**Hand-over after the visit: petrol-electric VTOL fixed-wing survey drone**

The customer maps quarries, power lines and farmland from sites with no runway. He wants to take off and land vertically on stubble, then cover long distances on the wing.

**Flight**
- Take-off mass: 25 kg at most, the limit of his operating permit.
- Payload: up to 3 kg. His usual camera weighs 0.7 kg, with a body 120 × 70 × 52 mm and a 1/4-20 tripod socket.
- Cruise: 25 m/s for at least 4 hours, with the camera and also with the full 3 kg.
- Hover: 3 minutes per flight in total, with thrust of at least 1.5 times the weight.
- Strength: 3.8 g in flight with a factor of 1.5 on top, and 3 g landings.

**Handling**
- Span: 3.4 m at most.
- Packed, no piece may be longer than 1.6 m. Two people put it together with hand tools.
- At least 120 mm free under the belly.
- Someone beside the aircraft must be able to stop every propeller with all hatches shut.

**Surroundings**
- Summer sun (skins at 70 °C), drizzle and spilt petrol.

**Business**
- 100 aircraft a year, sold in the middle of the market. Cost matters, but he will pay for endurance.
- Our works and regular suppliers cover machining, casting, sheet and tube work, moulding and forming of plastics, laminating, woodwork, printing in several materials, electronics and catalogue parts.

# The design

## What 25 kg has to contain

Weight is 245 N, or 61 N per rotor with four rotors. With 4 kg of petrol and 3 kg of payload, 18.0 kg is left for the bare aircraft, or 18.7 kg with the camera aboard. That is the mass budget.

Load cases:
- **Flight:** 3.8 × 1.5 = 5.7 g, 1,400 N on the wing. Over 0.70 m² that is 2.0 kPa.
- **Landing:** 3 g, 184 N per foot.
- **Rotors:** 110 N up at each motor.
- **Pusher:** 90 N of thrust at full power.

## Lifting and cruising with separate drives

| Choice | Alternative | Why it loses |
|---|---|---|
| Four fixed electric rotors and a petrol pusher | Electric rotors that tilt for cruise | All cruise power would pass through generator and motor, losing a fifth or more of the fuel; pivots add mass |
| Two booms carrying rotors and tail | Tail on a boom behind the pod | The 406 mm pusher turns there, and the rotors need booms anyway |
| Wing split at 650 mm from the centre | One tube from tip to tip | About 3 m long, against 1.6 m packed |
| Formed plastic skins over foam | Laminated shells | About 2.3 kg lighter, but 28 shells per aircraft means 2,800 lay-ups a year |

The last choice is the expensive one in mass, and the check overturns it.

The rotors are 610 mm across, 1,030 mm apart and 1,000 mm fore and aft. In plan the rear discs pass 30 mm behind the trailing edge. They leave 212 mm each side of the centre line for the pusher's 203 mm radius.

## Drives against what they must do

Ideal hover power is 245^1.5 / √(2 × 1.225 × 1.17 m²) = 2.3 kW. At 57% overall efficiency that is 4.0 kW, or 90 A at 44.4 V.

| Axis | Needs | Has |
|---|---|---|
| Lift rotor | 870 W at 4,500 rpm = 1.85 N·m | 2.2 N·m rated, 3.2 peak |
| Pusher | 510 W of drag power (lift/drag 12) through a 65% propeller, plus 250 W for charging: 1.04 kW at 6,000 rpm = 1.7 N·m | 3 N·m |
| Aileron | 750 Pa × 452 × 52 mm at 26 mm = 0.46 N·m (35 m/s) | 1.5 N·m rated, 2.1 peak |
| Ruddervator | 0.43 N·m | the same servo |
| Throttle | carburettor spring, to be measured | the same servo |

Peak rotor thrust is 61 × 3.2 / 1.85 = 106 N, 1.7 times the weight. At 110 N the 20 × 16 mm boom spar bends over 445 mm: 49 N·m / 464 mm³ = 106 MPa.

## A wing that comes apart and still carries 5.7 g

A 30 mm carbon joiner runs unbroken from one wing split to the other, through pod and inner panels. Each outer panel has a 26 × 23 mm stub that slides 159 mm into it. Rear tubes of 16 mm, which meet in a sleeve at the boom, stop the panels twisting.

With no relief from the wing's own weight and no help from the skins:
- **Pod side:** 610 N at 600 mm = 365 N·m; over 1,120 mm³, 326 MPa.
- **Split:** 131 N·m on the stub's 669 mm³, 196 MPa.
- **Beyond the stub's end:** 84 N·m on the 16 × 12 mm tube's 275 mm³, about 310 MPa.

Joiners, stubs and outer spars are therefore tubes with lengthwise and hoop plies, which still need a proof load. The section leaves little room for a thicker joiner: at the split the wing is 39 mm deep and the sleeve already 32 mm.

## Thin skins that must not buckle

A 1 mm ASA skin between ribs 120 mm apart buckles at about 3.6 × 2,200 × (1/120)² = 0.6 MPa. Compressed along with the spar it would see several. Rigid foam poured into the closed panels supports it and backs the seams, for 344 g in all. Silicone formers keep the cable ways open.

ASA grows about 2 mm over a 452 mm aileron between 20 and 70 °C. Each control surface is therefore located at its middle hinge, with 1.5 mm free at each end.

## Standing on stubble

Two aluminium bows, 38 × 4.76 mm, carry the aircraft. In a 3 g landing, 184 N at 181 mm gives 33 N·m. Through the screw holes (102 mm³) that is 326 MPa, against a yield near 480. The ankles are bent at 32 mm inside radius: 4.76 / 68.76 = 6.9% strain, below the sheet's 8% elongation. The blanks lie along the rolling direction.

Each bow screws to a plate let into a closed printed box, so a push on the feet twists the box instead of peeling a glue line.

## Materials and processes at 100 a year

| Pieces | Material | Process and what it asks |
|---|---|---|
| Pod, boom, wing, tail and flap skins | ASA | Vacuum forming on cheap single tools; halves that open at a seam |
| Tips, sockets, knees, saddles, servo frames, boom ribs | PA12 | Powder printing; no tools, so hollows and bores are free |
| Ribs, frames, floor, bearers | Plywood, 3 and 6 mm | Flat cutting, tabs for location, varnish |
| Leg bows, wing hangers, boom cheeks | 7075-T6 | Sheet work |
| Engine and motor mounts | 6061-T6 | Milling |
| Firewall, bushes, lugs | 6061-T6 | Flat cutting, turning |
| Payload plate | 5052-H32 | Cut and bent; a bend that 5052 takes well |
| Tank | HDPE | Rotational moulding |

Engine, motors, propellers, servos, carbon tubes, batteries, autopilot and sensors are bought. The two circuit boards are our own.

## Petrol, current and the stop switch

The tank sits between two sealed bulkheads, away from batteries and ignition. It lies under the wing, close to the centre of gravity, so burning fuel hardly moves the balance. Payload does: 2.3 kg more at 328 mm ahead moves the centre of gravity 2.3 × 328 / 25 = 30 mm forward. Whether the ruddervators can trim that at 25 m/s has still to be worked out.

Lift current passes a fused arming plug and a contactor, then keyed plugs at wing root and boom. A two-pole switch under the nose drops the contactor with one pole and breaks the ignition's supply with the other. A hand reaches it only from ahead, in the 420 mm between the front rotors, so each wing tip has a stop button too. It sits 1,463 mm from the centre line and the rotor discs end at 819 mm, which leaves 644 mm between them. Either button trips a latching relay on the servo board that breaks the same two circuits. It trips by closing, so that a loose wing plug cannot stop the drives in flight, and is tried before each take-off; turning the nose switch off and on resets the relay. A belly scoop cools the charging unit; the air leaves through slots in the firewall.

## Building and servicing

The frame of bearers, bulkheads and floor is fitted out on the bench and bonded into the lower shell. The tank goes in from below on its own tray, then the upper shell closes the pod. Panels are closed and foamed, and cables are drawn in afterwards.

In the field the inner panels slide on and take thumb screws. Booms, outer panels and tail follow with hex keys, and a spanner for the nuts of the tail bolts. Each surface servo comes out with its cover. The firewall comes off with the engine and opens the ignition bay.

## Check against the brief

| Target | Verdict |
|---|---|
| 25 kg at take-off | Met only by limiting fuel: the pieces add up to about 21.0 kg with camera, before cables, against 18.7 |
| Payload 3 kg | To be proof-loaded; in mass it fits with at most 1.7 kg of fuel |
| 4 h with camera | To be tested: 1.04 kW at 0.7 kg/kWh is 0.73 kg/h, so 2.9 kg of at most 4 kg, from which the cables' mass still comes off |
| 4 h with 3 kg | **Missed:** at most 1.7 kg of fuel is left, about 2.3 h |
| 3 min hover | To be tested; takes 4.5 of 10 Ah |
| 1.5 × thrust | To be tested; 1.7 estimated |
| 3.8 g × 1.5 | To be proof-loaded |
| 3 g landing | To be tested: the bows' 326 MPa is below yield with all four feet down, but the whole load on two would make 652 MPa, above it. The load on uneven ground must be worked out and the bows thickened to suit; saddles and glue need a drop test |
| Span 3.4 m | Met, 3.0 m |
| Packed length 1.6 m | Met, 1.45 m (pod with pitot tube), with the lift propellers taken off or turned across their booms |
| Two people, hand tools | To be tested |
| 120 mm under belly | Met, 139 mm at the stop switch's lever, or 133 mm under 25 kg: the bows give 61 N × 2.46 × 10⁶ mm³ / (2.45 × 10⁷ N·mm²) = 6 mm |
| Stop with hatches shut | Met by the button on each wing tip, 644 mm outside the rotor discs |
| Camera fit | Met for the 120 × 70 × 52 mm body, on a 156 × 78 mm plate; the 1/4-20 screw enters 4.45 of the socket's 5.5 mm. The socket's place, drawn 27 mm up the back, must be confirmed by the customer |
| 70 °C, drizzle, petrol | To be tested; petrol attacks bare ASA, so the skins need a petrol-proof paint, and the laminated shells a resin that resists it |
| Price | Not costed; to be worked out before release, with the laminated shells |

Weak spots:
- **Mass:** laminated shells could recover the missing endurance: 1.7 + 2.3 = 4.0 kg of fuel, against 2.9 kg for 4 hours, which leaves 1.1 kg for the cables. The customer pays for endurance, so they must replace the formed skins before release, at the price of tooling and 2,800 lay-ups a year. Plies, edges and moulds of the 28 shells have still to be worked out. Whether 4 hours with 3 kg are then reached depends on the cables' weight and the fuel burn, both still to be measured.
- **Pusher:** its tip passes only 48 mm above the ground, or 42 mm under 25 kg, so it must stand still on stubble. On the ground, and while the rotors carry the aircraft, the autopilot must therefore free ignition and starter only above 5 m on the radar altimeter, and lock both again below that. The servo board has the ignition's switch for this, but the rule isn't in the model yet. Starting and stopping in the hover have to be tested within the 3 minutes.
- **Wing loading:** 36 kg/m² needs a lift coefficient of 0.9 at 25 m/s, which leaves a modest margin over the stall; the stall speed at 25 kg must be measured before release.

The model doesn't have the laminated shells yet: it still has the formed skins.

design.py (build123d, millimetres) builds the pieces and their assembly, and ends with product, the parts list, where each made piece names the folder of its shop programs. Its other words: bodies: what moves as one, the first standing still; joins: how the copies of a body hold; joints: a tree, each at 0 in the pose drawn; loops: pins that close a linkage; cables: drawn only; order: each copy with the way it comes from, and how far; show: about six seconds of the product at work; carries: the load of its use; yearly: how many are made in a year; spec: the ratings, loads, sizes and flows of such a product; drives: what moves each axis; tools: tool points with their payload; balances: it walks, flies, swims or balances. Part 1 of 5:

FILE: design.py
import math
from functools import cache

from build123d import *

# The nose points to -y, and y = 0 lies midway between the lift rotors. "Right" is the +x side.

BOND = 0.1  # glue line under a formed shell
PARTING = 0.08  # each half shell stands so far off its parting plane
PLY = 3  # ribs, frames and floors
THICK_PLY = 6  # battery stops, and ribs at the ends of panels and spars
DOUBLER_SHEET = 1.9  # aluminium plates where the pod and the booms hang on the wing
INSERT = (5, 6)  # hole and length of an M4 heat-set insert
TAB = 14  # length of the tabs that locate plywood parts

# Pod: y, half width at the chine, crown, belly, lean and fullness above the chine, lean and fullness below it
CHINE = 270
POD = [
    (-782, 9, 279, 261, 0.12, 0.55, 0.10, 0.50),
    (-760, 30, 294, 244, 0.30, 0.55, 0.14, 0.55),
    (-720, 59, 318, 217, 0.38, 0.55, 0.13, 0.61),
    (-660, 90, 351, 188, 0.34, 0.55, 0.09, 0.70),
    (-590, 114, 381, 166, 0.26, 0.56, 0.06, 0.79),
    (-500, 131, 404, 154, 0.19, 0.58, 0.05, 0.86),
    (-410, 138, 412, 152, 0.13, 0.60, 0.05, 0.86),
    (-320, 139, 404, 156, 0.10, 0.61, 0.05, 0.84),
    (-240, 136, 385, 162, 0.08, 0.64, 0.06, 0.82),
    (-170, 133, 375, 162, 0.07, 0.68, 0.06, 0.80),
    (-90, 130, 369, 164, 0.06, 0.75, 0.06, 0.80),
    (0, 126, 362, 167, 0.05, 0.81, 0.06, 0.80),
    (90, 122, 350, 170, 0.06, 0.82, 0.06, 0.78),
    (170, 115, 338, 172, 0.10, 0.76, 0.07, 0.74),
    (240, 103, 326, 172, 0.22, 0.65, 0.09, 0.68),
    (280, 91, 319, 179, 0.31, 0.59, 0.11, 0.65),
    (320, 76, 311, 194, 0.38, 0.55, 0.13, 0.62),
]
NOSE_Y, TAIL_Y, POD_SECTIONS = POD[0][0], POD[-1][0], 72
BELLY_FLAT = 0.4  # share of the width
SHELL = 1.5
SEAM, LIP = 0.8, 14  # gap round a hatch; width of the flange under it
HATCH_SILL, HATCH_FRONT_Y = 303, -704  # the sill is level
HATCH_FRONT = [(0, HATCH_FRONT_Y), (20, -699), (40, -687), (62, -675), (90, -662)]
HATCH_BACK = [(0, -272), (40, -273), (74, -280), (104, -300), (124, -335), (142, -375)]
DECK_HATCH = [(66, -45), (94, -17), (94, 125), (70, 215)]
DECK_FLANGE = 4.5  # stiffens the opening over the wing
DECK_FASTENERS = [(54, -38), (67, 197)]
NOSE_FASTENER_Y, TONGUE_Y = -279, -686
GNSS_Y, GNSS_BASE, STROBE_Y, ANTENNA_Y = -238, 3, -196, 240
PITOT_LENGTH, NOSE_PLUG = 160, 14

# Inside the pod
NOSE_FRAME_Y, BAY_FRAME_Y, FRAME_Y = -622, -388, 205
FRONT_FLOOR_Z, TANK_Z = 190, 185
BEARER_X, BEARER_TABS, FLOOR_TAB_X = 87.5, (220, 265), 45
HANGER_RIMS, HANGER_FOOT, HANGER_BOLTS = (5, 6), (-60, 104, 280), [(y, 293) for y in (-48, 40, 92)]  # metal round each sleeve; from, to and z of its foot
CHINE_STRIP, CHINE_ENDS = (20, 1), (-750, 296)  # width and thickness
STAY_XS, STAY_TAB_Z, STAY_UNIT = (-2, 30), 250, (256, 254)  # y and z of the unit on each stay
IGNITION, POWER_UNIT = (42, 66, 22), (52, 66, 28)
TANK, TANK_Y, TANK_R, TANK_WALL, NECK_Y, TANK_STRAPS = (168, 340, 111), 0, 18, 2.5, 128, (-110, 98)
TRAP, TRAP_Y, TRAP_BARBS = (52, 30, 40), 188, [(x, -12.5) for x in (0, 16)]
TRAY_OPENING, TRAY_SCREWS = (2 * BEARER_X - PLY, 370, 9), (56, 177.5)  # in the belly, between the bearers: width, length, corners; x and y of the screws
TRAY_RIB, TRAY_RAIL, TRAY_CROSS_RIBS = 2, (14, 3), (-146, -50, 50, 146)  # thickness; width and thickness of the rails that the tank stands on
TRAY_EAR, TRAY_GRIP = (16, 8.5), 3.5  # width, and height over the belly; thickness under a screw's washer
SADDLE_Y, SADDLE_VALLEY, SADDLE_SHOULDER = 173, (34, 215), (42, 250)  # the face toward the tank; x and z of the corners of its top
SADDLE_WALL, SADDLE_WEB_X, SHOE = 1.8, 52, 3  # the shoe is the wall round a leg plate
TANK_PAD, TANK_PAD_AT = (20, 40, 4), (54, 228)  # squeezed by a quarter; x and z
SCOOP, SCOOP_AT, SCOOP_WALL, SCOOP_DEPTH, SCOOP_TOP = (32, 24, 9), (38, 246), 1.5, 16, 204  # width, length and corners of its hole; depth under the belly; z of its outlet
AIR_OUTLET, AIR_OUTLETS = (10, 44), [(x, 253) for x in (-18, 14, 41)]  # slots in the firewall
STRAP = (20, 1)  # width, thickness
PACK, SMALL_PACK, PACK_X, PACK_BACK_Y, PACK_STRAPS = (65, 175, 58), (46, 115, 58), 55.5, -380, (-486, -404)
PACK_STOP, PACK_PAD, PAD_SQUEEZE = (148, 20), 12, 4  # width and height; thickness of the foam, which takes up packs 2 longer or shorter
CAMERA, CAMERA_Y, CAMERA_THREAD_Z, WINDOW_D = (120, 70, 52), -328, 27, 66
CAMERA_SOCKET, CAMERA_SCREW = 5.5, 6.35  # depth of a 1/4-20 tripod socket to ISO 1222; length of the screw, of which 4.45 enters
PAYLOAD_SCREWS, PAYLOAD_SHEET = (69, 26), 1.9
POWER_BOARD, POWER_BOARD_Z, SERVO_BOARD, SERVO_BOARD_Z = (150, 76), 235, (160, 80), 316  # upright on the front frame, facing the nose hatch
BOARD, BOARD_INSET, SPACER = 1.6, 4, 8
POWER_PLUG, SMALL_PLUG = (30, 14, 16, 14), (16, 8, 16, 8)  # width, depth, heights of socket and plug
POWER_SOCKETS, CONTACTOR_PADS = [(x, 26) for x in (-48, -16, 16)], [(x, 26) for x in (40, 56)]  # on the power board: two packs and the arming plug
MOTOR_SOCKETS, SENSE_PLUG = [(x, -21) for x in (-54, 54, -32, 32, 12)], (-12, 10)  # front motors, rear motors, starter
SERVO_PLUGS = {"supply": (0, -33), "autopilot supply": (-63, -33), "autopilot signals": (-33.5, -33), "camera": (25, -33), "stop switch": (38, -33), "charge": (54, -33), "contactor": (67, -33),
               "left wing": (-58, 33), "strobe": (-37, 33), "fuel level": (-24, 33), "throttle": (-11, 33), "starter": (1.5, 33), "ignition": (14, 33), "right wing": (36, 33)}
CONTACTOR, CONTACTOR_SCREWS, CONTACTOR_POLES = (36, 56, 22), (-33, 33), (-8, 8)
BESIDE_BOARDS = (103, 264)  # x and z of the contactor; the radio lies opposite
AUTOPILOT, AIR_DATA = (-102, -328), (-106, -448)
RADAR, RADAR_Y, RADAR_OPENING = (56, 56, 18), -445, 62  # it lies in the belly, and lifts out through the floor
COMPASS, COMPASS_Z = (30, 22, 10), 197  # on the nose frame, far from the lift current

# Legs
LEG_Y, FOOT_X, ANKLE_X, LEG_SLANT = FRAME_Y, 210, 187, 62
LEG_SHEET, LEG_WIDTH, HIP_R = 4.76, 38, 40
ANKLE_R = 32  # inside; wide enough to bend 7075-T6 cold, with its grain along the bow
LEG_SCREWS, LEG_HOLE_D, TOE_R = (28, 10), 5.5, 5
LEG_PLATE, LEG_PLATE_WIDTH, LEG_TENON = 6.35, 76, 10  # the plate reaches so far past its bow, into the saddle

# Wing: the trailing edge is straight, and places in a wing are measured from it
ROOT_X, BREAK_X, AILERON_X, TIP_X = 150, 650, 1000, 1455
ROOT_CHORD, TIP_CHORD = 300, 156
WING_TE, INCIDENCE = (165, 303), 3
CREST, HEIGHT_OVER, HEIGHT_UNDER = 0.32, 0.112, 0.048  # shares of the chord
SKIN = 1
WEDGE, EDGE = 62, 0.8  # the last 62 of every section are flat; half thickness of the trailing edge
WEDGE_HALF, WEDGE_DROOP = 8, 4.5  # degrees
HINGE_HOLE = 3.2  # for a 3 mm pin
HINGE, SHROUD = 52, 5  # hinge line from the trailing edge; the skins end so far ahead of it
FAIRING = [(150, 0, 0, 1, 0), (141, 1, 3, 1, 0), (129, 6, 17, 1.01, 4), (116, 12, 42, 1.03, 12), (103, 14, 60, 1.04, 19), (88, 14, 62, 1.04, 22)]  # x, ahead, behind, taller, droop
TIP = [(1455, 156, 1, 0), (1467, 154, 0.96, 1), (1480, 149, 0.8, 6), (1491, 140, 0.55, 14), (1500, 124, 0.2, 25)]  # x, chord, thickness share, rise
MAIN, REAR, LEADS = (-160, 7.5), (-95, 5.5), (-124, 6.5)  # the two tubes and the cable way
MAIN_D, MAIN_BORE, REAR_D, SLEEVE_WALL, JOINER_FLOAT = 30, 26, 16, 1, 1
STUB_SPAR, STUB_BORE = (BREAK_X - 160, 806), 23  # an outer panel's stub slides into the main joiner, which runs from break to break
INNER_RIBS, OUTER_RIBS = (270, 390), (800, 1320)
FOAM_WAY, AIR_WAY = (-75, 8), ((-50, 4), 6)  # y and diameter of the holes for the foam's lance; place and diameter of those that let the air out
ROOT_LOCKS, BREAK_LOCK, LOCK_D, LOCK_REACH = ((-278, 6), (-74, 5.5)), (-200, 7), 8, 9
ROOT_PLUG, BREAK_PLUG = (28, 14), (14, 8)
AILERON_ROD_X, ARM, ROD = 1186, 26, 70
FLAP_GAP = 1.5  # at each end of a control surface, which is located in its middle and grows 1 each way from 20 to 70 C
SOCKET_COVER, SOCKET_COVER_CORNER, SOCKET_COVER_R, SOCKET_COVER_Y = (30, 66, 1), 2, 550, -117  # over each boom's socket, curved as the wing's top is
WIRING_HOLE, SEALING_TAPE = 12, 0.3  # under that cover
BUTTON_WAY = ((-127, 6.5), 5)  # place and diameter of the way for a stop button's lead
STOP_BUTTON, STOP_BUTTON_D = (TIP_X + 8, BUTTON_WAY[0][0], 14.5), (12, 9.8)  # its seat in the tip's top; diameters of collar and body

# Booms
BOOM_X, BOOM_Z, MOTOR_Y, MOTOR_LEAN = 510, 282.5, 500, 5
BOOM_WIDTH, BOOM_HEIGHT, BOOM_R, BOOM_WALL, SEAT_D, BOOM_END_Y = 44, 30, 12, 1.2, 95, 572
SPAR_D, SPAR_BORE, SPAR_ENDS = 20, 20.24, (-532, 660)  # the bore is a 51/64 drill
BOOM_BOLTS, BOOM_LEADS_Y, LUG_TOP = (-55, 91), 39, 25
BOOM_RIB, BOOM_PLUG, BOOM_SOCKET_HEIGHT, BUSH = 20, (24, 14), 16, (8, 5.5, 12, 2)  # the bush: diameter, bore, and the same and thickness of its flange
CROSS_PIN, PIN_HOLE, SPAR_DOUBLER_D, BOOM_STRIP = (3, 26), 3.1, 24, (1, 860, 10)
MOUNT_TOP, MOUNT_BOSS_D, MOUNT_LUGS, MOTOR_CIRCLE = 15.5, 50, (19, 31), 40
MOTOR_D, MOTOR_HEIGHT, PROP_CIRCLE, PILOT_D = 88, 36, 20, 10
PROP_SPACER, PROP_PLATE, PROP_HUB = (26, 7), (30, 1.9), 6
ESC, ESC_Y, ESC_SCREWS, CRADLE_TOP = (44, 80, 14), 400, (13, 30), 16
ESC_OPENING = (34, 338, 437)  # width, from, to
ROTORS = [("left front", 22), ("right front", 7), ("left rear", 70), ("right rear", 94)]  # with the angle of its blades
LIFT_BLADE = [(8, 26, 0, 0.2), (34, 28, 6, 0.2), (62, 48, 22, 0.11), (95, 57, 20, 0.09), (150, 52, 14, 0.08), (220, 39, 10, 0.08), (280, 25, 8, 0.08), (305, 12, 7, 0.1)]  # radius, chord, pitch angle, thickness share

# Tail
TAIL_TE_Y, TAIL_CHORD, TAIL_HALF, TAIL_SLOPE = 1047, 190, 11.5, 27
SOCKET_STUB, PANEL, KNEE_STUB, SPIGOT = 24, 430, 23, 8
TAIL_TUBE_D, TAIL_TUBE_ENDS = 22, (575, 900)
TAIL_BOLT_Y, TAIL_BOLT_HOLE = 625, 4.2  # through tail tube and boom spar
TAIL_SPAR_Y, TAIL_SPAR_D, TAIL_JOINER_Y, TAIL_LEADS_Y, TAIL_LOCK_Y = -163, 10, -130, -88, -70
RUDDER_ROD_X, TAIL_RIBS = -193, (-100, -335)

# Engine
ENGINE_Z, CYLINDER_Y, DRUM_Y, PUSHER_Y = 251, 388, 452, 482
ISOLATOR, ISOLATORS = (20, 18), (37, (216, 294))  # diameter and length; x and the two heights
ENGINE_PLATE, ENGINE_SCREWS = 6, 20
FIREWALL, FIREWALL_LOBE_R = 3.04, ISOLATOR[0] / 2 + 1  # thickness; its rim round the upper isolators
MUFFLER_X, MUFFLER_Z, MUFFLER_D = 37.5, 204, 33
PUSHER_CIRCLE, PUSHER_HUB, PUSHER_PLATE, PUSHER_ANGLE = 22, 14, (36, 3.04), 15
PUSHER_BLADE = [(8, 24, 5, 0.46), (22, 26, 18, 0.4), (40, 34, 38, 0.25), (64, 40, 35, 0.16), (100, 40, 25, 0.12), (150, 32, 18, 0.1), (190, 21, 14, 0.1), (203, 14, 13, 0.1)]
THROTTLE_Z, THROTTLE_Y, THROTTLE_ARM, THROTTLE_ROD = 302, 410, 16, 145


# ---------------------------------------------------------------- shapes that many pieces share

UP = (Align.CENTER, Align.CENTER, Align.MIN)
DOWN = (Align.CENTER, Align.CENTER, Align.MAX)


def polar(radius, degrees):
    return radius * math.cos(math.radians(degrees)), radius * math.sin(math.radians(degrees))


def corners(x, y):
    return [(-x, -y), (x, -y), (x, y), (-x, y)]


def across(y):
    """The plane at y whose sketches are drawn in x and z; it extrudes toward the nose."""
    return Plane.XZ.offset(-y)


def mirrored(part):
    with BuildPart() as other:
        add(part)
        mirror(about=Plane.YZ, mode=Mode.REPLACE)
    return other.part


def faired(rows, at):
    """The row at that station, on smooth curves that never overshoot the given rows."""
    k = max([0] + [i for i in range(len(rows) - 1) if rows[i][0] <= at])
    rate = lambda i, c: (rows[i + 1][c] - rows[i][c]) / (rows[i + 1][0] - rows[i][0])

    def slope(i, c):
        p, q = rate(max(i - 1, 0), c), rate(min(i, len(rows) - 2), c)
        return 2 * p * q / (p + q) if p * q > 0 else 0

    h = rows[k + 1][0] - rows[k][0]
    t = min(max((at - rows[k][0]) / h, 0), 1)
    beyond = at - rows[k][0] - t * h
    return [(1 + 2 * t) * (1 - t) ** 2 * rows[k][c] + t * t * (3 - 2 * t) * rows[k + 1][c]
            + h * t * (1 - t) * ((1 - t) * slope(k, c) - t * slope(k + 1, c)) + beyond * slope(k + (beyond > 0), c)
            for c in range(1, len(rows[0]))]


def shoulder(half, high, flat, lean, full, t):
    """A point (across, up) of the curve that leaves the chine and levels out at flat."""
    corner = half * (1 - lean)
    poles = [(half, 0), (half + full * (corner - half), full * high), (flat + full * (corner - flat), high), (flat, high)]
    weights = [(1 - t) ** 3, 3 * t * (1 - t) ** 2, 3 * t * t * (1 - t), t ** 3]
    return [sum(w * p[i] for w, p in zip(weights, poles)) for i in (0, 1)]


pod_row = cache(lambda y: faired(POD, y))


def pod_point(y, side, t, wall=0):
    """On the pod, wall under its outside: side 1 above the chine and -1 below; t from 0 at the chine to 1 at the crown or belly."""
    if wall:
        along = (pod_point(y, side, t + 0.001) - pod_point(y, side, t - 0.001)).normalized()
        out = Vector(along.Z, 0, -along.X) * side
        sweep = (pod_point(y + 5, side, t) - pod_point(y - 5, side, t)).dot(out) / 10
        point = pod_point(y, side, t) - out * wall * math.hypot(1, sweep)
        return point - along * ((point.Z - CHINE) / along.Z) if t == 0 else point
    half, crown, belly, *shape = pod_row(y)
    x, z = shoulder(half, crown - CHINE, 0, *shape[:2], t) if side > 0 else shoulder(half, belly - CHINE, half * BELLY_FLAT, *shape[2:], t)
    return Vector(x, y, CHINE + z)


def pod_share(y, side, passed, wall=0):
    """The t at which a section first meets that condition."""
    low, high = 0, 1
    for _ in range(20):
        middle = (low + high) / 2
        low, high = (low, middle) if passed(pod_point(y, side, middle, wall)) else (middle, high)
    return high


def pod_width(y, z, wall=0):
    side = 1 if z > CHINE else -1
    return pod_point(y, side, pod_share(y, side, lambda p: side * p.Z > side * z, wall), wall).X


@cache
def on_deck(x, y):
    """The plane that touches the pod's top there."""
    t = pod_share(y, 1, lambda p: p.X < x)
    normal = (pod_point(y + 1, 1, t) - pod_point(y - 1, 1, t)).cross(pod_point(y, 1, t + 0.001) - pod_point(y, 1, t - 0.001)).normalized()
    return Plane(pod_point(y, 1, t) + Vector(0, 0, PARTING), x_dir=Vector(0, 1, 0).cross(normal), z_dir=normal)


def belly_point(x, y, wall=0):
    """On the rounded part of the belly, at that x on the right."""
    return pod_point(y, -1, pod_share(y, -1, lambda p: p.X < x, wall), wall)


@cache
def on_left_flank(x, y):
    """The plane that touches the lower shell's outside there; z points inward and x to the rear."""
    point, aft, out = belly_point(-x, y), belly_point(-x, y + 1) - belly_point(-x, y - 1), belly_point(1 - x, y) - belly_point(-1 - x, y)
    left = lambda v: Vector(-v.X, v.Y, v.Z)
    return Plane(left(point), x_dir=left(aft), z_dir=left(out.cross(aft)))


def pod_curve(y, side, wall):
    """One half of a section, from chine to chine."""
    right = [pod_point(y, side, k / 8, wall) for k in range(9)]
    left = [Vector(-p.X, p.Y, p.Z) for p in right[::-1]]
    spline = lambda points: Edge.make_spline(points, parameters=list(range(len(points))))
    return [spline(right + left[1:])] if side > 0 else [spline(right), Edge.make_line(right[-1], left[0]), spline(left)]


def pod_section(y, side, wall, past=0):
    """The same closed along the chine, or that far past it."""
    edges, skirt = pod_curve(y, side, wall), Vector(0.05, 0, -side) * past
    left, right = edges[-1] @ 1, edges[0] @ 0
    ends = [left, left + Vector(-skirt.X, 0, skirt.Z), right + skirt, right] if past else [left, right]
    return Wire(edges + [Edge.make_line(a, b) for a, b in zip(ends, ends[1:])])


POD_STATIONS = [NOSE_Y + (TAIL_Y - NOSE_Y) * math.sin(math.pi / 2 * k / POD_SECTIONS) ** 2 for k in range(POD_SECTIONS + 1)]


@cache
def pod_body(side, wall=0):
    """The pod above or below the chine; with wall, the room in it."""
    return Solid.make_loft([pod_section(y, side, wall, 4 * max(wall, 0)) for y in POD_STATIONS])


@cache
def pod_layer(side, under=0, thickness=SHELL):
    """A shell, beginning that far under the outside."""
    sections = []
    for y in POD_STATIONS[4 * (thickness > SHELL):]:
        outer, inner = pod_curve(y, side, under), pod_curve(y, side, under + thickness)
        sections.append(Wire([*outer, Edge.make_line(outer[-1] @ 1, inner[-1] @ 1), *inner, Edge.make_line(inner[0] @ 0, outer[0] @ 0)]))
    return Solid.make_loft(sections)


def pod_slice(y, length, wall, sides=(1, -1)):
    """What lies wall under the outside, from y rearward."""
    with BuildPart() as core:
        for side in sides:
            add(Solid.make_loft([pod_section(y + k * length / 4, side, wall) for k in range(5)]))
    return core.part


def frame_face(y, top, gap=BOND / 2):
    """What fits into the pod at y, below top, as a sketch in x and z."""
    wall = SHELL + gap
    with BuildSketch() as face:
        for side in (1, -1):
            add(across(y).to_local_coords(Face(pod_section(y, side, wall))))
        with Locations((0, top)):
            Rectangle(400, 400, align=(Align.CENTER, Align.MAX), mode=Mode.INTERSECT)
    return face.sketch


def seam_points(half, inset):
    """A seam from side to side, moved that far toward the nose."""
    ways = [Vector(*b) - Vector(*a) for a, b in zip([(-half[1][0], half[1][1])] + half[:-1], half[1:] + half[-1:])]
    moved = [Vector(*p) + Vector(w.Y, -w.X).normalized() * inset for p, w in zip(half, ways)]
    return [(-p.X, p.Y) for p in moved[:0:-1]] + [(p.X, p.Y) for p in moved]


@cache
def hatch_ends(inset):
    """The plan between the nose hatch's front and rear seams."""
    front, back = seam_points(HATCH_FRONT, -inset), seam_points(HATCH_BACK, inset)
    with BuildSketch() as plan:
        with BuildLine():
            Spline(*front)
            Spline(*back)
            for side, end in ((-1, 0), (1, -1)):
                Polyline(front[end], (side * 160, front[end][1]), back[end])
        make_face()
    return plan.sketch


@cache
def nose_opening(level=HATCH_SILL, inset=0, wall=0, radius=8.5):
    """The nose hatch's opening in plan: its sides follow a level line on the shell."""
    sill = [(pod_width(y, level, wall), y) for y in range(HATCH_FRONT_Y + 4, -240, 30)]
    with BuildSketch() as plan:
        with BuildLine():
            Spline(*sill)
            Spline(*[(-x, y) for x, y in sill])
            for x, y in (sill[0], sill[-1]):
                Line((-x, y), (x, y))
        make_face()
        add(hatch_ends(inset), mode=Mode.INTERSECT)
        fillet(plan.vertices(), radius)
    return plan.sketch


@cache
def deck_opening(grow=0):
    with BuildSketch() as plan:
        Polygon(*DECK_HATCH, *[(-x, y) for x, y in DECK_HATCH[::-1]], align=None)
        if grow:
            offset(amount=grow, kind=Kind.INTERSECTION)
        fillet(plan.vertices(), max(24 + grow, 10))
    return plan.sketch


def chord(x):
    return ROOT_CHORD + (TIP_CHORD - ROOT_CHORD) * (x - ROOT_X) / (TIP_X - ROOT_X)


FOIL_POINTS = {0: 0, 0.15: 2, 0.3: 4.5, 0.45: 8, 0.6: 12.5, 0.75: 18, 0.9: 25, 1.1: 37, 1.3: 53, 1.5: 69, 1.75: 89, 2: 109}  # t: run of the spline


def foil_side(length, high, angle, wall=0):
    """One side of an aerofoil as (y, z), wall under the outside: a NACA four-digit nose, a fair curve, then the flat wedge."""
    crest, slope, side = length * (CREST - 1), math.tan(math.radians(angle)), math.copysign(1, high)

    def point(t):
        if t <= 1:
            s = 0.3 * t * t
            return Vector(-length + length * CREST * t * t, abs(high) * (2.969 * 0.3 ** 0.5 * t - 1.26 * s - 3.516 * s ** 2 + 2.843 * s ** 3 - 1.015 * s ** 4))
        t, run = t - 1, -WEDGE - crest
        return Vector(crest + run * t, abs(high) + (EDGE + WEDGE * slope - abs(high)) * t * t * (3 - 2 * t) + run * slope * t * t * (1 - t))

    points = []
    for t in FOIL_POINTS:
        along = (point(t + 0.0001) - point(t - 0.0001)).normalized()
        points.append(point(t) + Vector(along.Y, -along.X) * wall if t else Vector(-length + wall, 0))
    edge = EDGE - wall * math.hypot(1, slope)
    return [(p.X, side * p.Y) for p in points] + [(min(0, edge / slope), side * max(0, edge))]


def wing_side(x, side, wall=0):
    return foil_side(chord(x), chord(x) * (HEIGHT_OVER if side > 0 else -HEIGHT_UNDER), WEDGE_HALF + side * WEDGE_DROOP, wall)


def tail_side(side, wall=0):
    return foil_side(TAIL_CHORD, side * TAIL_HALF, WEDGE_HALF, wall)


def foil_edges(x, side):
    """The curve and the flat of one side, in the plane at x."""
    points = [Vector(x, y, z) for y, z in side]
    return [Edge.make_spline(points[:-1], parameters=list(FOIL_POINTS.values())[1 - len(points):]), Edge.make_line(points[-2], points[-1])]


def foil_wire(x, one, other, via=()):
    """The outline between two sides, closed at the nose and at the trailing edge."""
    ends = [one[-1], *via, other[-1]]
    joints = [(a, b) for a, b in [(one[0], other[0]), *zip(ends, ends[1:])] if math.dist(a, b) > 1e-6]
    return Wire(foil_edges(x, one) + foil_edges(x, other) + [Edge.make_line((x, *a), (x, *b)) for a, b in joints])


def cut_short(side, y, nose=0):
    """A side whose flat ends at y, without its first points."""
    (y0, z0), (y1, z1) = side[-2:]
    return side[nose:-1] + [(y, z0 + (z1 - z0) * (y - y0) / (y1 - y0))]


def core_wire(x, sides, wall=SKIN + BOND - PARTING, end=-18):
    """What fits between two skins; sides(side, wall) gives the aerofoil."""
    return foil_wire(x, *[cut_short(sides(side, wall), end, 3 * (wall > 1.5)) for side in (1, -1)])


def core_face(sides, wall=SKIN + BOND - PARTING, end=-18):
    """The same as a sketch in y and z."""
    with BuildSketch() as face:
        add(Plane.YZ.to_local_coords(Face(core_wire(0, sides, wall, max(end, 2 - WEDGE)))))
        if end < 2 - WEDGE:
            with Locations((end, 0)):
                Rectangle(400, 100, align=(Align.MAX, Align.CENTER), mode=Mode.INTERSECT)
    return face.sketch


def wing_at(x):
    return lambda side, wall=0: wing_side(x, side, wall)


def tube(d, bore, length):
    """Along z, about its middle."""
    with BuildPart() as part:
        Cylinder(d / 2, length)
        Cylinder(bore / 2, length, mode=Mode.SUBTRACT)
    return part.part


def rounded_box(size, radius):
    with BuildPart() as part:
        Box(*size, align=UP)
        fillet(part.edges().filter_by(Axis.Y), radius)
    return part.part


# ---------------------------------------------------------------- the frames that pieces are placed in

RAISED, LOWERED = Pos(0, 0, PARTING), Pos(0, 0, -PARTING)
WING = Pos(0, *WING_TE) * Rot(-INCIDENCE, 0, 0)
AILERON = Rot(-WEDGE_DROOP, 0, 0) * Pos(0, -HINGE, 0)  # within the wing
BOOM = Pos(BOOM_X, 0, BOOM_Z) * Rot(0, MOTOR_LEAN, 0)
TAIL = Pos(BOOM_X, TAIL_TE_Y, BOOM_Z) * Rot(0, TAIL_SLOPE, 0)
RUDDER = Pos(0, -HINGE, 0)  # within the tail
KNEE_CORNER = (TAIL * Pos(-SOCKET_STUB - PANEL - KNEE_STUB, 0, 0)).position
KNEE = Pos(0, TAIL_TE_Y, KNEE_CORNER.Z)
ENGINE = Pos(0, 0, ENGINE_Z)
ALONG_X, ALONG_Y, FLIP = Rot(0, 90, 0), Rot(-90, 0, 0), Rot(0, 180, 0)

AILERON_HINGE = (AILERON.position.Y, AILERON.position.Z)
AILERON_SERVO = (AILERON_HINGE[0] - math.sqrt(ROD ** 2 - (REAR[1] - AILERON_HINGE[1]) ** 2), REAR[1])
RUDDER_SERVO = (-HINGE - ROD, 0)
BALL, ARM_TOP, EAR_UNDER = 7, 6, 8  # length of a link ball; a servo's arm above its case; its ears below
SERVO_RIB = BALL / 2 + ARM_TOP + EAR_UNDER + PLY / 2  # from a pushrod to the middle of the wall that carries its servo
SERVO, SERVO_AXIS, SERVO_SCREWS = (15, 36, 30), 9, (14, -32)  # case; output from its end; screws from the output
BAY_MIDDLE, BAY_COVER, BAY_FRAME, BAY_SCREWS = (-20, -9), (62, 56), (72, 66), (26.5, 19)  # a servo's bay, from its pushrod and axis
BAY_RIB = BAY_MIDDLE[0] + BAY_FRAME[0] / 2 + BOND / 2 + PLY / 2
AILERON_LENGTH, RUDDER_LENGTH = TIP_X - AILERON_X - 2 * FLAP_GAP, PANEL - 2 * FLAP_GAP
PANEL_MIDDLE = -SOCKET_STUB - PANEL / 2
AILERON_MIDDLE = (AILERON_X + TIP_X) / 2
HORN_OFFSET, HORN_SCREWS = BALL / 2 + 1.5, (5.5, 16)  # the horn's middle from the pushrod; its screws beside that and behind the hinge
FLAP_R = (EDGE + HINGE * math.tan(math.radians(WEDGE_HALF))) * math.cos(math.radians(WEDGE_HALF))
FLAP_UNDERSIDE = Rot(WEDGE_HALF, 0, 0) * Pos(0, 0, -FLAP_R - PARTING)  # within a flap
THROTTLE_X = STAY_XS[0] - SERVO_RIB
THROTTLE_SERVO = (THROTTLE_Y - THROTTLE_ROD, THROTTLE_Z)
FIREWALL_Y = TAIL_Y + 0.2  # it bears on its ring, clear of the shells' trimmed ends
ISOLATOR_Y = FIREWALL_Y + FIREWALL
MOUNT_Y = ISOLATOR_Y + ISOLATOR[1]
ENGINE_BACK_Y = MOUNT_Y + ENGINE_PLATE
DECK_Z = FRONT_FLOOR_Z + PLY


def in_world(frame, x, y, z):
    return (frame * Pos(x, y, z)).position


def in_wing(x, y, z):
    return (WING.inverse() * Pos(x, y, z)).position


def belly(y):
    return pod_row(y)[2] - PARTING


WING_HOLES = [(in_world(WING, 0, *spot), d) for spot, d in ((MAIN, MAIN_D + 2 * SLEEVE_WALL), (REAR, REAR_D + 2 * SLEEVE_WALL))]
WING_LEADS = in_world(WING, 0, *LEADS)
BOLT_SEATS = [in_wing(BOOM_X, y, BOOM_Z + LUG_TOP) for y in BOOM_BOLTS]
BOLT_GRIPS = (26, 10)  # from a lug's end to its bolt's head
PLUG_SEAT = in_wing(BOOM_X, BOOM_LEADS_Y, BOOM_Z + LUG_TOP)


# ---------------------------------------------------------------- pod

FASTENER_SEATS = [on_deck(x, y) for x, y in DECK_FASTENERS]
FASTENER_D = 4.5
SIDE_HOLES = [*[(spot, d + 1) for spot, d in WING_HOLES], (WING_LEADS, 24)]
DECK_HOLES = [(GNSS_Y, 8), (STROBE_Y, 6), (ANTENNA_Y, 6.5)]  # y, diameter
VENT, FILLER = (-106, -120), (-104, 100)  # low on the left flank, outboard of the bearer and of the engine
TANK_DRAIN, DRAIN, STOP_SWITCH = (-10, -164), (0, 232), (42, -440)  # in the belly
FLANK_SEATS = [on_left_flank(*spot).location for spot in (VENT, FILLER)]
BELLY_HOLES, BELLY_HOLE_D = [DRAIN, STOP_SWITCH, *[(x, y + step) for y in (-LEG_Y, LEG_Y) for x, step in corners(*LEG_SCREWS)]], 6


def twin(place):
    """The place of the matching piece on the other side."""
    plane = Plane(place)
    o, x, z = plane.origin, plane.x_dir, plane.z_dir
    return Plane((-o.X, o.Y, o.Z), x_dir=(x.X, -x.Y, -x.Z), z_dir=(-z.X, z.Y, z.Z)).location


def both(*places):
    """Left and right for each place on the right."""
    return [copy for place in places for copy in (twin(place), place)]


def turned(*places):
    """The same for a piece that is alike front and back, and so is turned end for end on the left."""
    return [copy for place in places for copy in (twin(place) * Rot(0, 0, 180), place)]


DECK_FASTENER_PLACES = both(*[seat.location for seat in FASTENER_SEATS])
NOSE_FASTENER_PLACE = on_deck(0, NOSE_FASTENER_Y).location


@cache
def make_pod_top():
    with BuildPart() as shell:
        add(pod_layer(1))
        extrude(nose_opening(), 500, mode=Mode.SUBTRACT)
        extrude(deck_opening(), 500, mode=Mode.SUBTRACT)
        with BuildSketch(Plane.YZ):
            for spot, d in SIDE_HOLES:
                with Locations((spot.Y, spot.Z - PARTING)):
                    Circle(d / 2)
        extrude(amount=ROOT_X, both=True, mode=Mode.SUBTRACT)
        for y, d in DECK_HOLES:
            with Locations(LOWERED * on_deck(0, y).location):
                Cylinder(d / 2, 10, mode=Mode.SUBTRACT)
    return shell.part


def tray_opening(grow=0):
    with BuildSketch() as plan:
        RectangleRounded(*[size + 2 * grow for size in TRAY_OPENING[:2]], TRAY_OPENING[2] + grow)
    return plan.sketch


def scoop_opening(grow=0):
    with BuildSketch() as plan:
        with Locations(SCOOP_AT):
            RectangleRounded(SCOOP[0] + 2 * grow, SCOOP[1] + 2 * grow, SCOOP[2] + grow)
    return plan.sketch


@cache
def make_pod_bottom():
    with BuildPart() as shell:
        add(pod_layer(-1))
        with BuildSketch():
            with Locations((0, CAMERA_Y)):
                Circle(WINDOW_D / 2)
            with Locations(*BELLY_HOLES):
                Circle(BELLY_HOLE_D / 2)
            add(tray_opening())
            add(scoop_opening())
        extrude(amount=CHINE, mode=Mode.SUBTRACT)
        with Locations(*FLANK_SEATS):
            Cylinder(BELLY_HOLE_D / 2, 10, mode=Mode.SUBTRACT)
    return shell.part


@cache
def make_nose_hatch():
    with BuildPart() as hatch:
        add(pod_layer(1))
        extrude(Pos(0, 0, HATCH_SILL + SEAM) * nose_opening(HATCH_SILL - 1, SEAM, radius=9), 200, dir=(0, 0, 1), mode=Mode.INTERSECT)
        with Locations(LOWERED * NOSE_FASTENER_PLACE):
            Cylinder(FASTENER_D / 2, 12, mode=Mode.SUBTRACT)
    return hatch.part


@cache
def make_nose_flange():
    with BuildPart() as flange:
        add(pod_layer(1, SHELL + BOND))
        with Locations((0, HATCH_FRONT_Y - LIP, HATCH_SILL - LIP)):
            Box(300, HATCH_BACK[0][1] - HATCH_FRONT_Y + 2 * LIP, 200, align=(Align.CENTER, Align.MIN, Align.MIN), mode=Mode.INTERSECT)
        extrude(nose_opening(HATCH_SILL + LIP, LIP, SHELL + BOND), 500, dir=(0, 0, 1), mode=Mode.SUBTRACT)
        with Locations(LOWERED * NOSE_FASTENER_PLACE):
            Cylinder(FASTENER_D / 2, 12, mode=Mode.SUBTRACT)
    return flange.part


@cache
def make_deck_hatch():
    with BuildPart() as hatch:
        add(pod_layer(1))
        extrude(deck_opening(-SEAM), 500, mode=Mode.INTERSECT)
        with Locations(*[LOWERED * place for place in DECK_FASTENER_PLACES]):
            Cylinder(FASTENER_D / 2, 12, mode=Mode.SUBTRACT)
    return hatch.part


@cache
def make_deck_flange():
    with BuildPart() as flange:
        add(pod_layer(1, SHELL + BOND, DECK_FLANGE))
        extrude(deck_opening(4), 500, mode=Mode.INTERSECT)
        extrude(deck_opening(-2 * LIP), 500, mode=Mode.SUBTRACT)
        with Locations(*[LOWERED * place for place in DECK_FASTENER_PLACES]):
            Cylinder(FASTENER_D / 2, 18, mode=Mode.SUBTRACT)
    return flange.part


def make_hatch_tongue():  # hooks under the flange at the nose hatch's front
    finger = -2 * SHELL - BOND - 0.8
    with BuildPart() as tongue:
        with BuildSketch(Plane.YZ):
            Polygon((-12, finger - 2.5), (-3, finger), (0, finger), (0, 0), (16, 0), (16, finger - 0.5), (4, finger - 2.5), (-12, finger - 4.5), align=None)
        extrude(amount=6, both=True)
        add(on_deck(0, TONGUE_Y).to_local_coords(RAISED * pod_body(1, SHELL + BOND)), mode=Mode.INTERSECT)
    return tongue.part


def hatch_screw(length):
    with BuildPart() as fastener:
        with BuildSketch():
            SlotOverall(24, 6.5)
        extrude(amount=2)
        Cylinder(2, length, align=DOWN)
        with Locations((0, 0, 2)):
            Box(14, 1.2, 1, align=DOWN, mode=Mode.SUBTRACT)
    return fastener.part


def make_receptacle():
    with BuildPart() as nut:
        Cylinder(5, 1.2, align=DOWN)
        Cylinder(3.5, 6, align=DOWN)
        Hole(2)
    return nut.part


PITOT_BORE, PITOT_SHANK, PITOT_CONE = 4.1, (5.5, -12), [(2.8, 7), (9, 0.5), (9, 0)]  # radii and heights


def make_nose_plug():  # joins the shells at the tip and holds the pitot sleeve
    with BuildPart() as plug:
        add(pod_slice(NOSE_Y, NOSE_PLUG, SHELL + BOND / 2))
        with BuildSketch(across(NOSE_Y)):
            with Locations((0, CHINE)):
                Circle(PITOT_SHANK[0] + BOND)
        extrude(amount=-NOSE_PLUG, mode=Mode.SUBTRACT)
    return plug.part


def make_pitot_sleeve():
    r, foot = PITOT_SHANK
    with BuildPart() as sleeve:
        with BuildSketch(Plane.XZ):
            Polygon((0, foot), (r - 0.5, foot), (r, foot + 0.5), (r, 0), *PITOT_CONE[::-1], (0, PITOT_CONE[0][1]), align=None)
        revolve()
        Hole(PITOT_BORE / 2)
    return sleeve.part


def make_pitot_tube():
    with BuildPart() as probe:
        with BuildSketch(Plane.XZ):
            Polygon((0.75, -24), (2, -24), (2, PITOT_LENGTH - 55), (3.5, PITOT_LENGTH - 52), (3.5, PITOT_LENGTH - 4), (1.5, PITOT_LENGTH), (0.75, PITOT_LENGTH), align=None)
        revolve()
    return probe.part


def make_antenna_base():
    seat = on_deck(0, GNSS_Y)
    with BuildPart() as base:
        with Locations((0, 0, GNSS_BASE)):
            Cylinder(24, 12, align=DOWN)
        add(seat.to_local_coords(RAISED * pod_body(1, -BOND)), mode=Mode.SUBTRACT)
        Hole(4)
    return base.part


def make_gnss_antenna():
    with BuildPart() as dome:
        Cylinder(19, 9, align=UP)
        fillet(dome.edges().sort_by(Axis.Z)[-1], 8)
    return dome.part


def deck_stud(d, height, stud):
    """A lamp or aerial on a threaded stud."""
    with BuildPart() as part:
        Cylinder(d / 2, height, align=UP)
        fillet(part.edges().sort_by(Axis.Z)[-1], 2.5)
        Cylinder(stud / 2, 7, align=DOWN)
    return part.part


def make_strobe():
    return deck_stud(14, 12, 5)


def make_aerial():
    return deck_stud(14, 24, 6)


ELBOW, VENT_MAST = (7, 12), 38  # height and reach of a fitting's barb; length of the vent's mast


def flank_fitting(outside):
    """Its barb points along +x."""
    height, reach = ELBOW
    with BuildPart() as fitting:
        Cylinder(5, 1.5, align=UP)
        Cylinder(3.5, height + 3, align=UP)
        Cylinder(BELLY_HOLE_D / 2 - 0.1, outside, align=DOWN)
        with Locations(Pos(0, 0, height) * ALONG_X):
            Cylinder(2, reach, align=UP)
            Cylinder(1.2, reach, align=UP, mode=Mode.SUBTRACT)
        with Locations((0, 0, height + 1.5)):
            Cylinder(1.5, height + outside + 2, align=DOWN, mode=Mode.SUBTRACT)
    return fitting.part


def make_vent_nipple():  # what it spits leaves the skin at the mast's end
    return flank_fitting(VENT_MAST)


def make_filler_coupling():
    return flank_fitting(10)


def make_air_scoop():  # blows on the power unit; the pusher draws the air on through the firewall
    (x, y), (width, length, _), wall = SCOOP_AT, SCOOP, SCOOP_WALL
    mouth, level = y - length / 2 - 4, belly(y)
    with BuildPart() as scoop:
        for inset, half, mode in ((0, width / 2 + wall, Mode.ADD), (wall, width / 2 - 0.5, Mode.SUBTRACT)):
            with BuildSketch(Plane.YZ.offset(x)):
                with Locations((mouth, level + 8)):
                    Ellipse(length + 10 - inset, SCOOP_DEPTH + 8 - inset)
            extrude(amount=half, both=True, mode=mode)
        split(bisect_by=across(mouth), keep=Keep.BOTTOM)
        with Locations((x, mouth, level - 1.2)):
            Box(width + 12, length + 12, 40, align=(Align.CENTER, Align.MIN, Align.MIN))
        add(LOWERED * pod_slice(mouth - 2, length + 16, -BOND, [-1]), mode=Mode.SUBTRACT)
        extrude(Pos(0, 0, level - 1.2) * scoop_opening(-0.2), SCOOP_TOP - level + 1.2)
        extrude(Pos(0, 0, level - 1.2) * scoop_opening(-0.2 - wall), SCOOP_TOP - level + 1.2, mode=Mode.SUBTRACT)
    return scoop.part


def make_stop_switch():
    with BuildPart() as switch:
        Box(13, 12, 14, align=UP)
        Cylinder(BELLY_HOLE_D / 2 - 0.1, 6, align=DOWN)
        with Locations(Pos(0, 0, -5) * Rot(0, 6, 0)):
            Cone(1.4, 1, 10, align=DOWN)
    return switch.part


CHINE_STATIONS = [CHINE_ENDS[0], *[y for y in POD_STATIONS[::2] if CHINE_ENDS[0] + 5 < y < CHINE_ENDS[1] - 5], CHINE_ENDS[1]]


def chine_line(y, wall):
    """Three points of the pod's side under a chine strip."""
    return [Vector(pod_width(y, z, wall), y, z) for z in (CHINE - CHINE_STRIP[0] / 2, CHINE, CHINE + CHINE_STRIP[0] / 2)]


@cache
def make_right_chine_strip():  # laps the seam between the pod's halves
    with BuildPart() as strip:
        add(Solid.make_loft([Wire.make_polygon(chine_line(y, SHELL + BOND) + chine_line(y, SHELL + BOND + CHINE_STRIP[1])[::-1]) for y in CHINE_STATIONS]))
    return strip.part


def make_left_chine_strip():
    return mirrored(make_right_chine_strip())


def chine_notches(y):
    """The room that a frame leaves for both chine strips."""
    low, middle, high = [(p.X - BOND / 2, p.Z) for p in chine_line(y, SHELL + BOND + CHINE_STRIP[1])]
    with BuildSketch() as notches:
        Polygon((low[0], low[1] - 0.2), (150, low[1] - 0.2), (150, high[1] + 0.2), (high[0], high[1] + 0.2), middle, align=None)
        mirror(about=Plane.YZ)
    return notches.sketch


def make_nose_frame():
    with BuildPart() as frame:
        with BuildSketch(Plane.XZ):
            add(frame_face(NOSE_FRAME_Y - PLY / 2, CHINE - 2))
            add(chine_notches(NOSE_FRAME_Y - PLY / 2), mode=Mode.SUBTRACT)
            with Locations((0, CHINE)):
                RectangleRounded(150, 120, 30, mode=Mode.SUBTRACT)
            with Locations(*[(x, FRONT_FLOOR_Z + PLY / 2) for x in (-FLOOR_TAB_X, FLOOR_TAB_X)]):
                Rectangle(TAB + 0.2, PLY + 0.2, mode=Mode.SUBTRACT)
        extrude(amount=PLY / 2, both=True)
    return frame.part


def make_bay_frame():  # carries the floor between camera and batteries
    with BuildPart() as frame:
        with BuildSketch(Plane.XZ):
            add(frame_face(BAY_FRAME_Y - PLY / 2, FRONT_FLOOR_Z))
            with Locations(*[(x, FRONT_FLOOR_Z - 17) for x in (-45, 45)]):
                SlotOverall(60, 16, mode=Mode.SUBTRACT)
        extrude(amount=PLY / 2, both=True)
    return frame.part


def leg_plate_z(y):
    return belly(y) + SHELL + BOND + SHOE


def board_screws(size):
    return corners(size[0] / 2 - BOARD_INSET, size[1] / 2 - BOARD_INSET)


# Ways for leads and hose through the two bulkheads: x, z, width, height. They are filled with sealant once these are in
MOTOR_WAY, WING_WAY, FRONT_CROWN_WAY = (103, 214, 22, 16), (103, 312, 16, 12), (-8, 365, 72, 9)
STARTER_WAY, FUEL_WAY, REAR_CROWN_WAY = (96, 243, 7, 17), (TRAP_BARBS[1][0], 281, 7, 7), (0, 314, 56, 9)
FLANGE_NOTCH = 154  # width of the rear bulkhead's seat for the deck flange


def leg_frame(y, outline, ways, tabs=(), holes=()):
    """A bulkhead that stands on a leg plate and takes the tabs of bearers and floor."""
    with BuildPart() as frame:
        with BuildSketch(Plane.XZ):
            add(outline)
            add(chine_notches(y + PLY / 2), mode=Mode.SUBTRACT)
            with Locations((0, leg_plate_z(y) + LEG_PLATE)):
                Rectangle(LEG_PLATE_WIDTH + 0.6, 20, align=(Align.CENTER, Align.MAX), mode=Mode.SUBTRACT)
            for x, z, width, height in ways:
                with Locations((x, z)):
                    RectangleRounded(width, height, 3, mode=Mode.SUBTRACT)
            for spot, d in holes:
                with Locations(spot):
                    Circle(d / 2, mode=Mode.SUBTRACT)
            with Locations(*[(x, z) for x in (-BEARER_X, BEARER_X) for z in BEARER_TABS], *tabs):
                Rectangle(PLY + 0.2, TAB + 0.2, mode=Mode.SUBTRACT)
            if y < 0:
                with Locations(*[(x, FRONT_FLOOR_Z + PLY / 2) for x in (-FLOOR_TAB_X, FLOOR_TAB_X)]):
                    Rectangle(TAB + 0.2, PLY + 0.2, mode=Mode.SUBTRACT)
        extrude(amount=PLY / 2, both=True)
    return frame.part

def make_front_frame():  # shuts the tank's bay off from batteries and boards
    ways = [FRONT_CROWN_WAY, *[(side * x, *rest) for x, *rest in (MOTOR_WAY, WING_WAY) for side in (-1, 1)]]
    holes = [((x, z + step), 3.2) for size, z in ((POWER_BOARD, POWER_BOARD_Z), (SERVO_BOARD, SERVO_BOARD_Z)) for x, step in board_screws(size)]
    holes += [((BESIDE_BOARDS[0], BESIDE_BOARDS[1] + step), 5.5) for step in CONTACTOR_SCREWS]
    return leg_frame(-FRAME_Y, frame_face(PLY / 2 - FRAME_Y, 400), ways, holes=holes)


def make_rear_frame():  # shuts the tank's bay off from the ignition, and meets the deck flange at its top
    with BuildSketch() as outline:
        add(frame_face(FRAME_Y + PLY / 2, 400))
        with Locations((0, 304)):
            Rectangle(FLANGE_NOTCH, 100, align=(Align.CENTER, Align.MIN), mode=Mode.SUBTRACT)
        add(frame_face(FRAME_Y + PLY / 2, 400, DECK_FLANGE + 2 * BOND))
    return leg_frame(FRAME_Y, outline.sketch, [STARTER_WAY, FUEL_WAY, REAR_CROWN_WAY], [(x, STAY_TAB_Z) for x in STAY_XS])


FUEL_HOLE, PLUG_LEAD_HOLE, GENERATOR_LEAD_Z, FLOOR_LEAD_HOLE = (19, 295), (54, 244), 208, (58, -274)
PLUG_LEAD_SLOT = 4.5  # each plug lead is laid in from the firewall's rim, and its grommet is slit
GROMMETS, GROMMET = [FUEL_HOLE, (-PLUG_LEAD_HOLE[0], PLUG_LEAD_HOLE[1]), PLUG_LEAD_HOLE, (0, GENERATOR_LEAD_Z)], (7, 10, 13)  # places; bore, waist, rim
THROTTLE_HOLE = (THROTTLE_X, THROTTLE_Z - THROTTLE_ARM + 1.5)
RING_SCREWS = {(0, 300): 90, (-62, 268): 180, (62, 268): 0, (-19, 203): -90, (19, 203): -90}  # with the way to the shell from each
RING = (14, 3.2)  # length and wall
ISOLATOR_SPOTS = [(x, z) for z in ISOLATORS[1] for x in (-ISOLATORS[0], ISOLATORS[0])]


def make_firewall():  # caps the shells' end and comes off with the engine, which opens the bay of ignition, power unit and throttle servo
    with BuildPart() as wall:
        with BuildSketch(Plane.XZ):
            add(frame_face(TAIL_Y, 400, -SHELL))
            with Locations(*ISOLATOR_SPOTS[2:]):
                Circle(FIREWALL_LOBE_R)
            with Locations(*AIR_OUTLETS):
                SlotOverall(AIR_OUTLET[1], AIR_OUTLET[0], rotation=90, mode=Mode.SUBTRACT)
            for spots, d in ((ISOLATOR_SPOTS, 5.3), (RING_SCREWS, 4.8), ([*GROMMETS, THROTTLE_HOLE], GROMMET[1])):
                with Locations(*spots):
                    Circle(d / 2, mode=Mode.SUBTRACT)
            with Locations(*[(x, STAY_TAB_Z) for x in STAY_XS]):
                Rectangle(PLY + 1.4, TAB + 0.6, mode=Mode.SUBTRACT)
            with Locations(*[(side * (PLUG_LEAD_HOLE[0] + 15), PLUG_LEAD_HOLE[1]) for side in (-1, 1)]):
                Rectangle(30, PLUG_LEAD_SLOT, mode=Mode.SUBTRACT)
        extrude(amount=FIREWALL)
    return wall.part


def make_firewall_ring():
    length, wall = RING
    with BuildPart() as hollow:
        add(pod_slice(FIREWALL_Y - length - 1, length + 2, SHELL + wall))
        with BuildSketch(across(FIREWALL_Y + 1)):
            with Locations(*[Pos(*spot) * Rot(0, 0, way) * Pos(10, 0) for spot, way in RING_SCREWS.items()]):
                SlotCenterToCenter(20, 11)
        extrude(amount=length + 2, mode=Mode.SUBTRACT)
    with BuildPart() as collar:
        add(pod_slice(FIREWALL_Y - length, length, SHELL + BOND / 2))
        add(hollow.part, mode=Mode.SUBTRACT)
        with Locations(*[Pos(x, FIREWALL_Y, z) * ALONG_Y for x, z in RING_SCREWS]):
            Cylinder(INSERT[0] / 2, INSERT[1] + 2, align=DOWN, mode=Mode.SUBTRACT)
        with Locations(*[Pos(x, FIREWALL_Y, z) * ALONG_Y for x, z in ISOLATOR_SPOTS[2:]]):
            Cylinder(5.6, 4.5, align=DOWN, mode=Mode.SUBTRACT)
    return collar.part


def make_grommet():
    bore, waist, rim = GROMMET
    with BuildPart() as grommet:
        Cylinder(waist / 2, FIREWALL)
        with Locations((0, 0, -FIREWALL / 2 - 0.75), (0, 0, FIREWALL / 2 + 0.75)):
            Cylinder(rim / 2, 1.5)
        Hole(bore / 2)
    return grommet.part


def servo_cutout(y, z):
    with BuildSketch() as holes:
        with Locations((y + SERVO_AXIS - SERVO[1] / 2, z)):
            Rectangle(SERVO[1] + 0.4, SERVO[0] + 0.4)
        with Locations(*[(y + step, z) for step in SERVO_SCREWS]):
            Circle(1.1)
    return holes.sketch


def make_engine_stay():  # stands on the rear frame, is located in the firewall, and carries the throttle servo
    start = FRAME_Y + PLY / 2
    with BuildPart() as stay:
        with BuildSketch(Plane.YZ):
            Polygon((start, 228), (FIREWALL_Y, 228), (FIREWALL_Y, 282), (286, 282), (282, 312), (228, 314), (start, 294), align=None)
            with Locations(((start + FIREWALL_Y) / 2, STAY_TAB_Z)):
                Rectangle(FIREWALL_Y - start + 2 * PLY, TAB)
            add(servo_cutout(*THROTTLE_SERVO), mode=Mode.SUBTRACT)
            with Locations(STAY_UNIT), GridLocations(IGNITION[1] + 3, 0, 2, 1):
                Rectangle(3, STRAP[0] + 2, mode=Mode.SUBTRACT)
        extrude(amount=PLY / 2, both=True)
    return stay.part


FILLER_HOLE = (NECK_Y, 299)  # for the filler's hose


def make_wing_bearer():  # leads the wing's lift to both leg frames, and is bonded to the belly along the tank's opening
    end = FRAME_Y - PLY / 2
    foot = [(y, belly_point(BEARER_X + PLY / 2, y, SHELL + BOND / 2).Z) for y in [end * k / 10 for k in range(-10, 11)]]
    with BuildPart() as bearer:
        with BuildSketch(Plane.YZ):
            with BuildLine():
                Spline(*foot)
                Polyline(foot[-1], (end, 285), (92, 327), (20, 339), (-20, 339), (-50, 316), (-end, 316), foot[0])
            make_face()
            with Locations(FILLER_HOLE, foot[2]):  # the second is a notch that drains the flank
                Circle(4, mode=Mode.SUBTRACT)
            with Locations(*[(0, z) for z in BEARER_TABS]):
                Rectangle(2 * (end + PLY), TAB)
            add(hanger_holes(), mode=Mode.SUBTRACT)
            with Locations(*[(y, 243) for y in (-140, -45, 50, 140)]):
                RectangleRounded(68, 60, 20, mode=Mode.SUBTRACT)
        extrude(amount=PLY / 2, both=True)
    return bearer.part


def hanger_holes():
    with BuildSketch() as holes:
        for spot, d in WING_HOLES:
            with Locations((spot.Y, spot.Z)):
                Circle(d / 2 + 0.15)
        with Locations(*HANGER_BOLTS):
            Circle(2.1)
    return holes.sketch


def make_wing_hanger():  # rings both sleeves and spreads their pull over the bearer
    front, back, foot = HANGER_FOOT
    with BuildPart() as hanger:
        with BuildSketch(Plane.YZ):
            for (spot, d), rim in zip(WING_HOLES, HANGER_RIMS):
                with Locations((spot.Y, spot.Z)):
                    Circle(d / 2 + rim)
            with Locations((front, foot)):
                RectangleRounded(back - front, 2 * (HANGER_BOLTS[0][1] - foot), 6, align=Align.MIN)
            make_hull()
            add(hanger_holes(), mode=Mode.SUBTRACT)
        extrude(amount=DOUBLER_SHEET / 2, both=True)
    return hanger.part


PACKS_HALF, PACK_Y = PACK_X + PACK[0] / 2, PACK_BACK_Y - PACK[1] / 2
PAD_Y = PACK_BACK_Y - PACK[1] + PAD_SQUEEZE - PACK_PAD  # the pad's back, on the front stop
STOP_YS = (PAD_Y - THICK_PLY / 2, PACK_BACK_Y + THICK_PLY / 2)


def make_front_floor():
    start, end = NOSE_FRAME_Y + PLY / 2, -FRAME_Y - PLY / 2
    edge = [(pod_width(y, FRONT_FLOOR_Z, SHELL + BOND + PARTING), y) for y in [start + (end - start) * k / 12 for k in range(13)]]
    with BuildPart() as floor:
        with BuildSketch():
            with BuildLine():
                for side in (-1, 1):
                    Spline(*[(side * x, y) for x, y in edge])
                for x, y in (edge[0], edge[-1]):
                    Line((-x, y), (x, y))
            make_face()
            with Locations(*[(x, (start + end) / 2) for x in (-FLOOR_TAB_X, FLOOR_TAB_X)]):
                Rectangle(TAB, end - start + 2 * PLY)
            with Locations((0, CAMERA_Y)):
                Circle(WINDOW_D / 2 + 3, mode=Mode.SUBTRACT)
                with Locations(*corners(*PAYLOAD_SCREWS)):
                    Circle(2.75, mode=Mode.SUBTRACT)
            with Locations(*[(x, y) for x in (-PACKS_HALF - 2, PACKS_HALF + 2) for y in PACK_STRAPS]):
                Rectangle(6, STRAP[0] + 2, mode=Mode.SUBTRACT)
            with Locations(*[(x, y) for x in (-FLOOR_TAB_X, FLOOR_TAB_X) for y in STOP_YS]):
                Rectangle(TAB + 0.2, THICK_PLY + 0.2, mode=Mode.SUBTRACT)
            with Locations((0, -246)):
                RectangleRounded(90, 40, 12, mode=Mode.SUBTRACT)
            with Locations((0, RADAR_Y)):
                RectangleRounded(RADAR_OPENING, RADAR_OPENING, 6, mode=Mode.SUBTRACT)
            with Locations(*[(side * FLOOR_LEAD_HOLE[0], FLOOR_LEAD_HOLE[1]) for side in (-1, 1)]):
                Circle(6, mode=Mode.SUBTRACT)
        extrude(amount=PLY)
    return floor.part


def ear_top(y):
    """Where the tray bears on a saddle."""
    return belly(y) + TRAY_EAR[1]


TRAY_SEATS = [Pos(x, y, ear_top(y)) for x, y in corners(*TRAY_SCREWS)]


@cache
def make_tank_tray():  # flush in the belly; the tank is strapped to its rails and comes out with it
    x, (rail, thick), reach = TRAY_SCREWS[0], TRAY_RAIL, SADDLE_Y - SEAM
    with BuildPart() as ribs:
        with Locations((-x, 0, TANK_Z), (x, 0, TANK_Z)):
            Box(TRAY_RIB, 2 * reach, 40, align=DOWN)
            Box(rail, 2 * reach, thick, align=DOWN)
            with Locations(*[(0, y, -thick) for y in TANK_STRAPS]):
                Box(rail, STRAP[0] + 2, 3, align=DOWN, mode=Mode.SUBTRACT)
        for y in TRAY_CROSS_RIBS:
            with Locations((0, y, TANK_Z - thick)):
                Box(2 * x, TRAY_RIB, 40, align=DOWN)
            with Locations(Pos(0, y, belly(y) + SHELL) * ALONG_Y):
                Cylinder(4, 2 * TRAY_RIB, mode=Mode.SUBTRACT)
        with Locations(*TRAY_SEATS):
            Box(TRAY_EAR[0], 2 * (TRAY_OPENING[1] / 2 - SEAM - TRAY_SCREWS[1]) - 0.4, 20, align=DOWN)
        for seat in TRAY_SEATS:
            with Locations((seat.position.X, math.copysign(reach - 5, seat.position.Y), seat.position.Z)):
                Box(TRAY_EAR[0], 10, 20, align=DOWN)
        add(pod_body(-1, SHELL / 2), mode=Mode.INTERSECT)
    with BuildPart() as tray:
        add(pod_layer(-1))
        extrude(tray_opening(-SEAM), CHINE, mode=Mode.INTERSECT)
        add(ribs.part)
        with Locations(*TRAY_SEATS):
            Cylinder(2.25, 20, align=DOWN, mode=Mode.SUBTRACT)
            with Locations((0, 0, -TRAY_GRIP)):
                Cylinder(4.8, 20, align=DOWN, mode=Mode.SUBTRACT)
        with Locations(TANK_DRAIN):
            Cylinder(BELLY_HOLE_D / 2, TANK_Z, align=UP, mode=Mode.SUBTRACT)
    return tray.part


# ---------------------------------------------------------------- legs

def leg_line(y):
    """The corners of a leg bow's underside, from its middle to one toe."""
    top, lean = belly(y) - LEG_SHEET, math.radians(LEG_SLANT)
    return [(0, top), (ANKLE_X - top / math.tan(lean), top), (ANKLE_X, 0), (FOOT_X, 0)]


def leg_bow(y):
    under = leg_line(y)[1:]
    shift = LEG_SHEET * math.tan(math.radians(LEG_SLANT / 2))
    over = [(x + shift, z + LEG_SHEET) for x, z in under[:2]] + [(under[2][0], LEG_SHEET)]
    with BuildPart() as bow:
        with BuildSketch(Plane.XZ) as side:
            half = under + over[::-1]
            Polygon(*half, *[(-x, z) for x, z in half[::-1]], align=None)
            for (x, z), radius in ((under[0], HIP_R), (over[0], HIP_R + LEG_SHEET), (under[1], ANKLE_R + LEG_SHEET), (over[1], ANKLE_R)):
                fillet([v for v in side.vertices() if math.dist((abs(v.X), v.Y), (x, z)) < 0.01], radius)
        extrude(amount=LEG_WIDTH / 2, both=True)
        fillet(bow.edges().filter_by(Axis.Z).filter_by(lambda e: abs(e.center().X) > FOOT_X - 1), TOE_R)
        with Locations(*corners(*LEG_SCREWS)):
            Hole(LEG_HOLE_D / 2)
    return bow.part


def make_front_legs():
    return leg_bow(-LEG_Y)


def make_rear_legs():
    return leg_bow(LEG_Y)
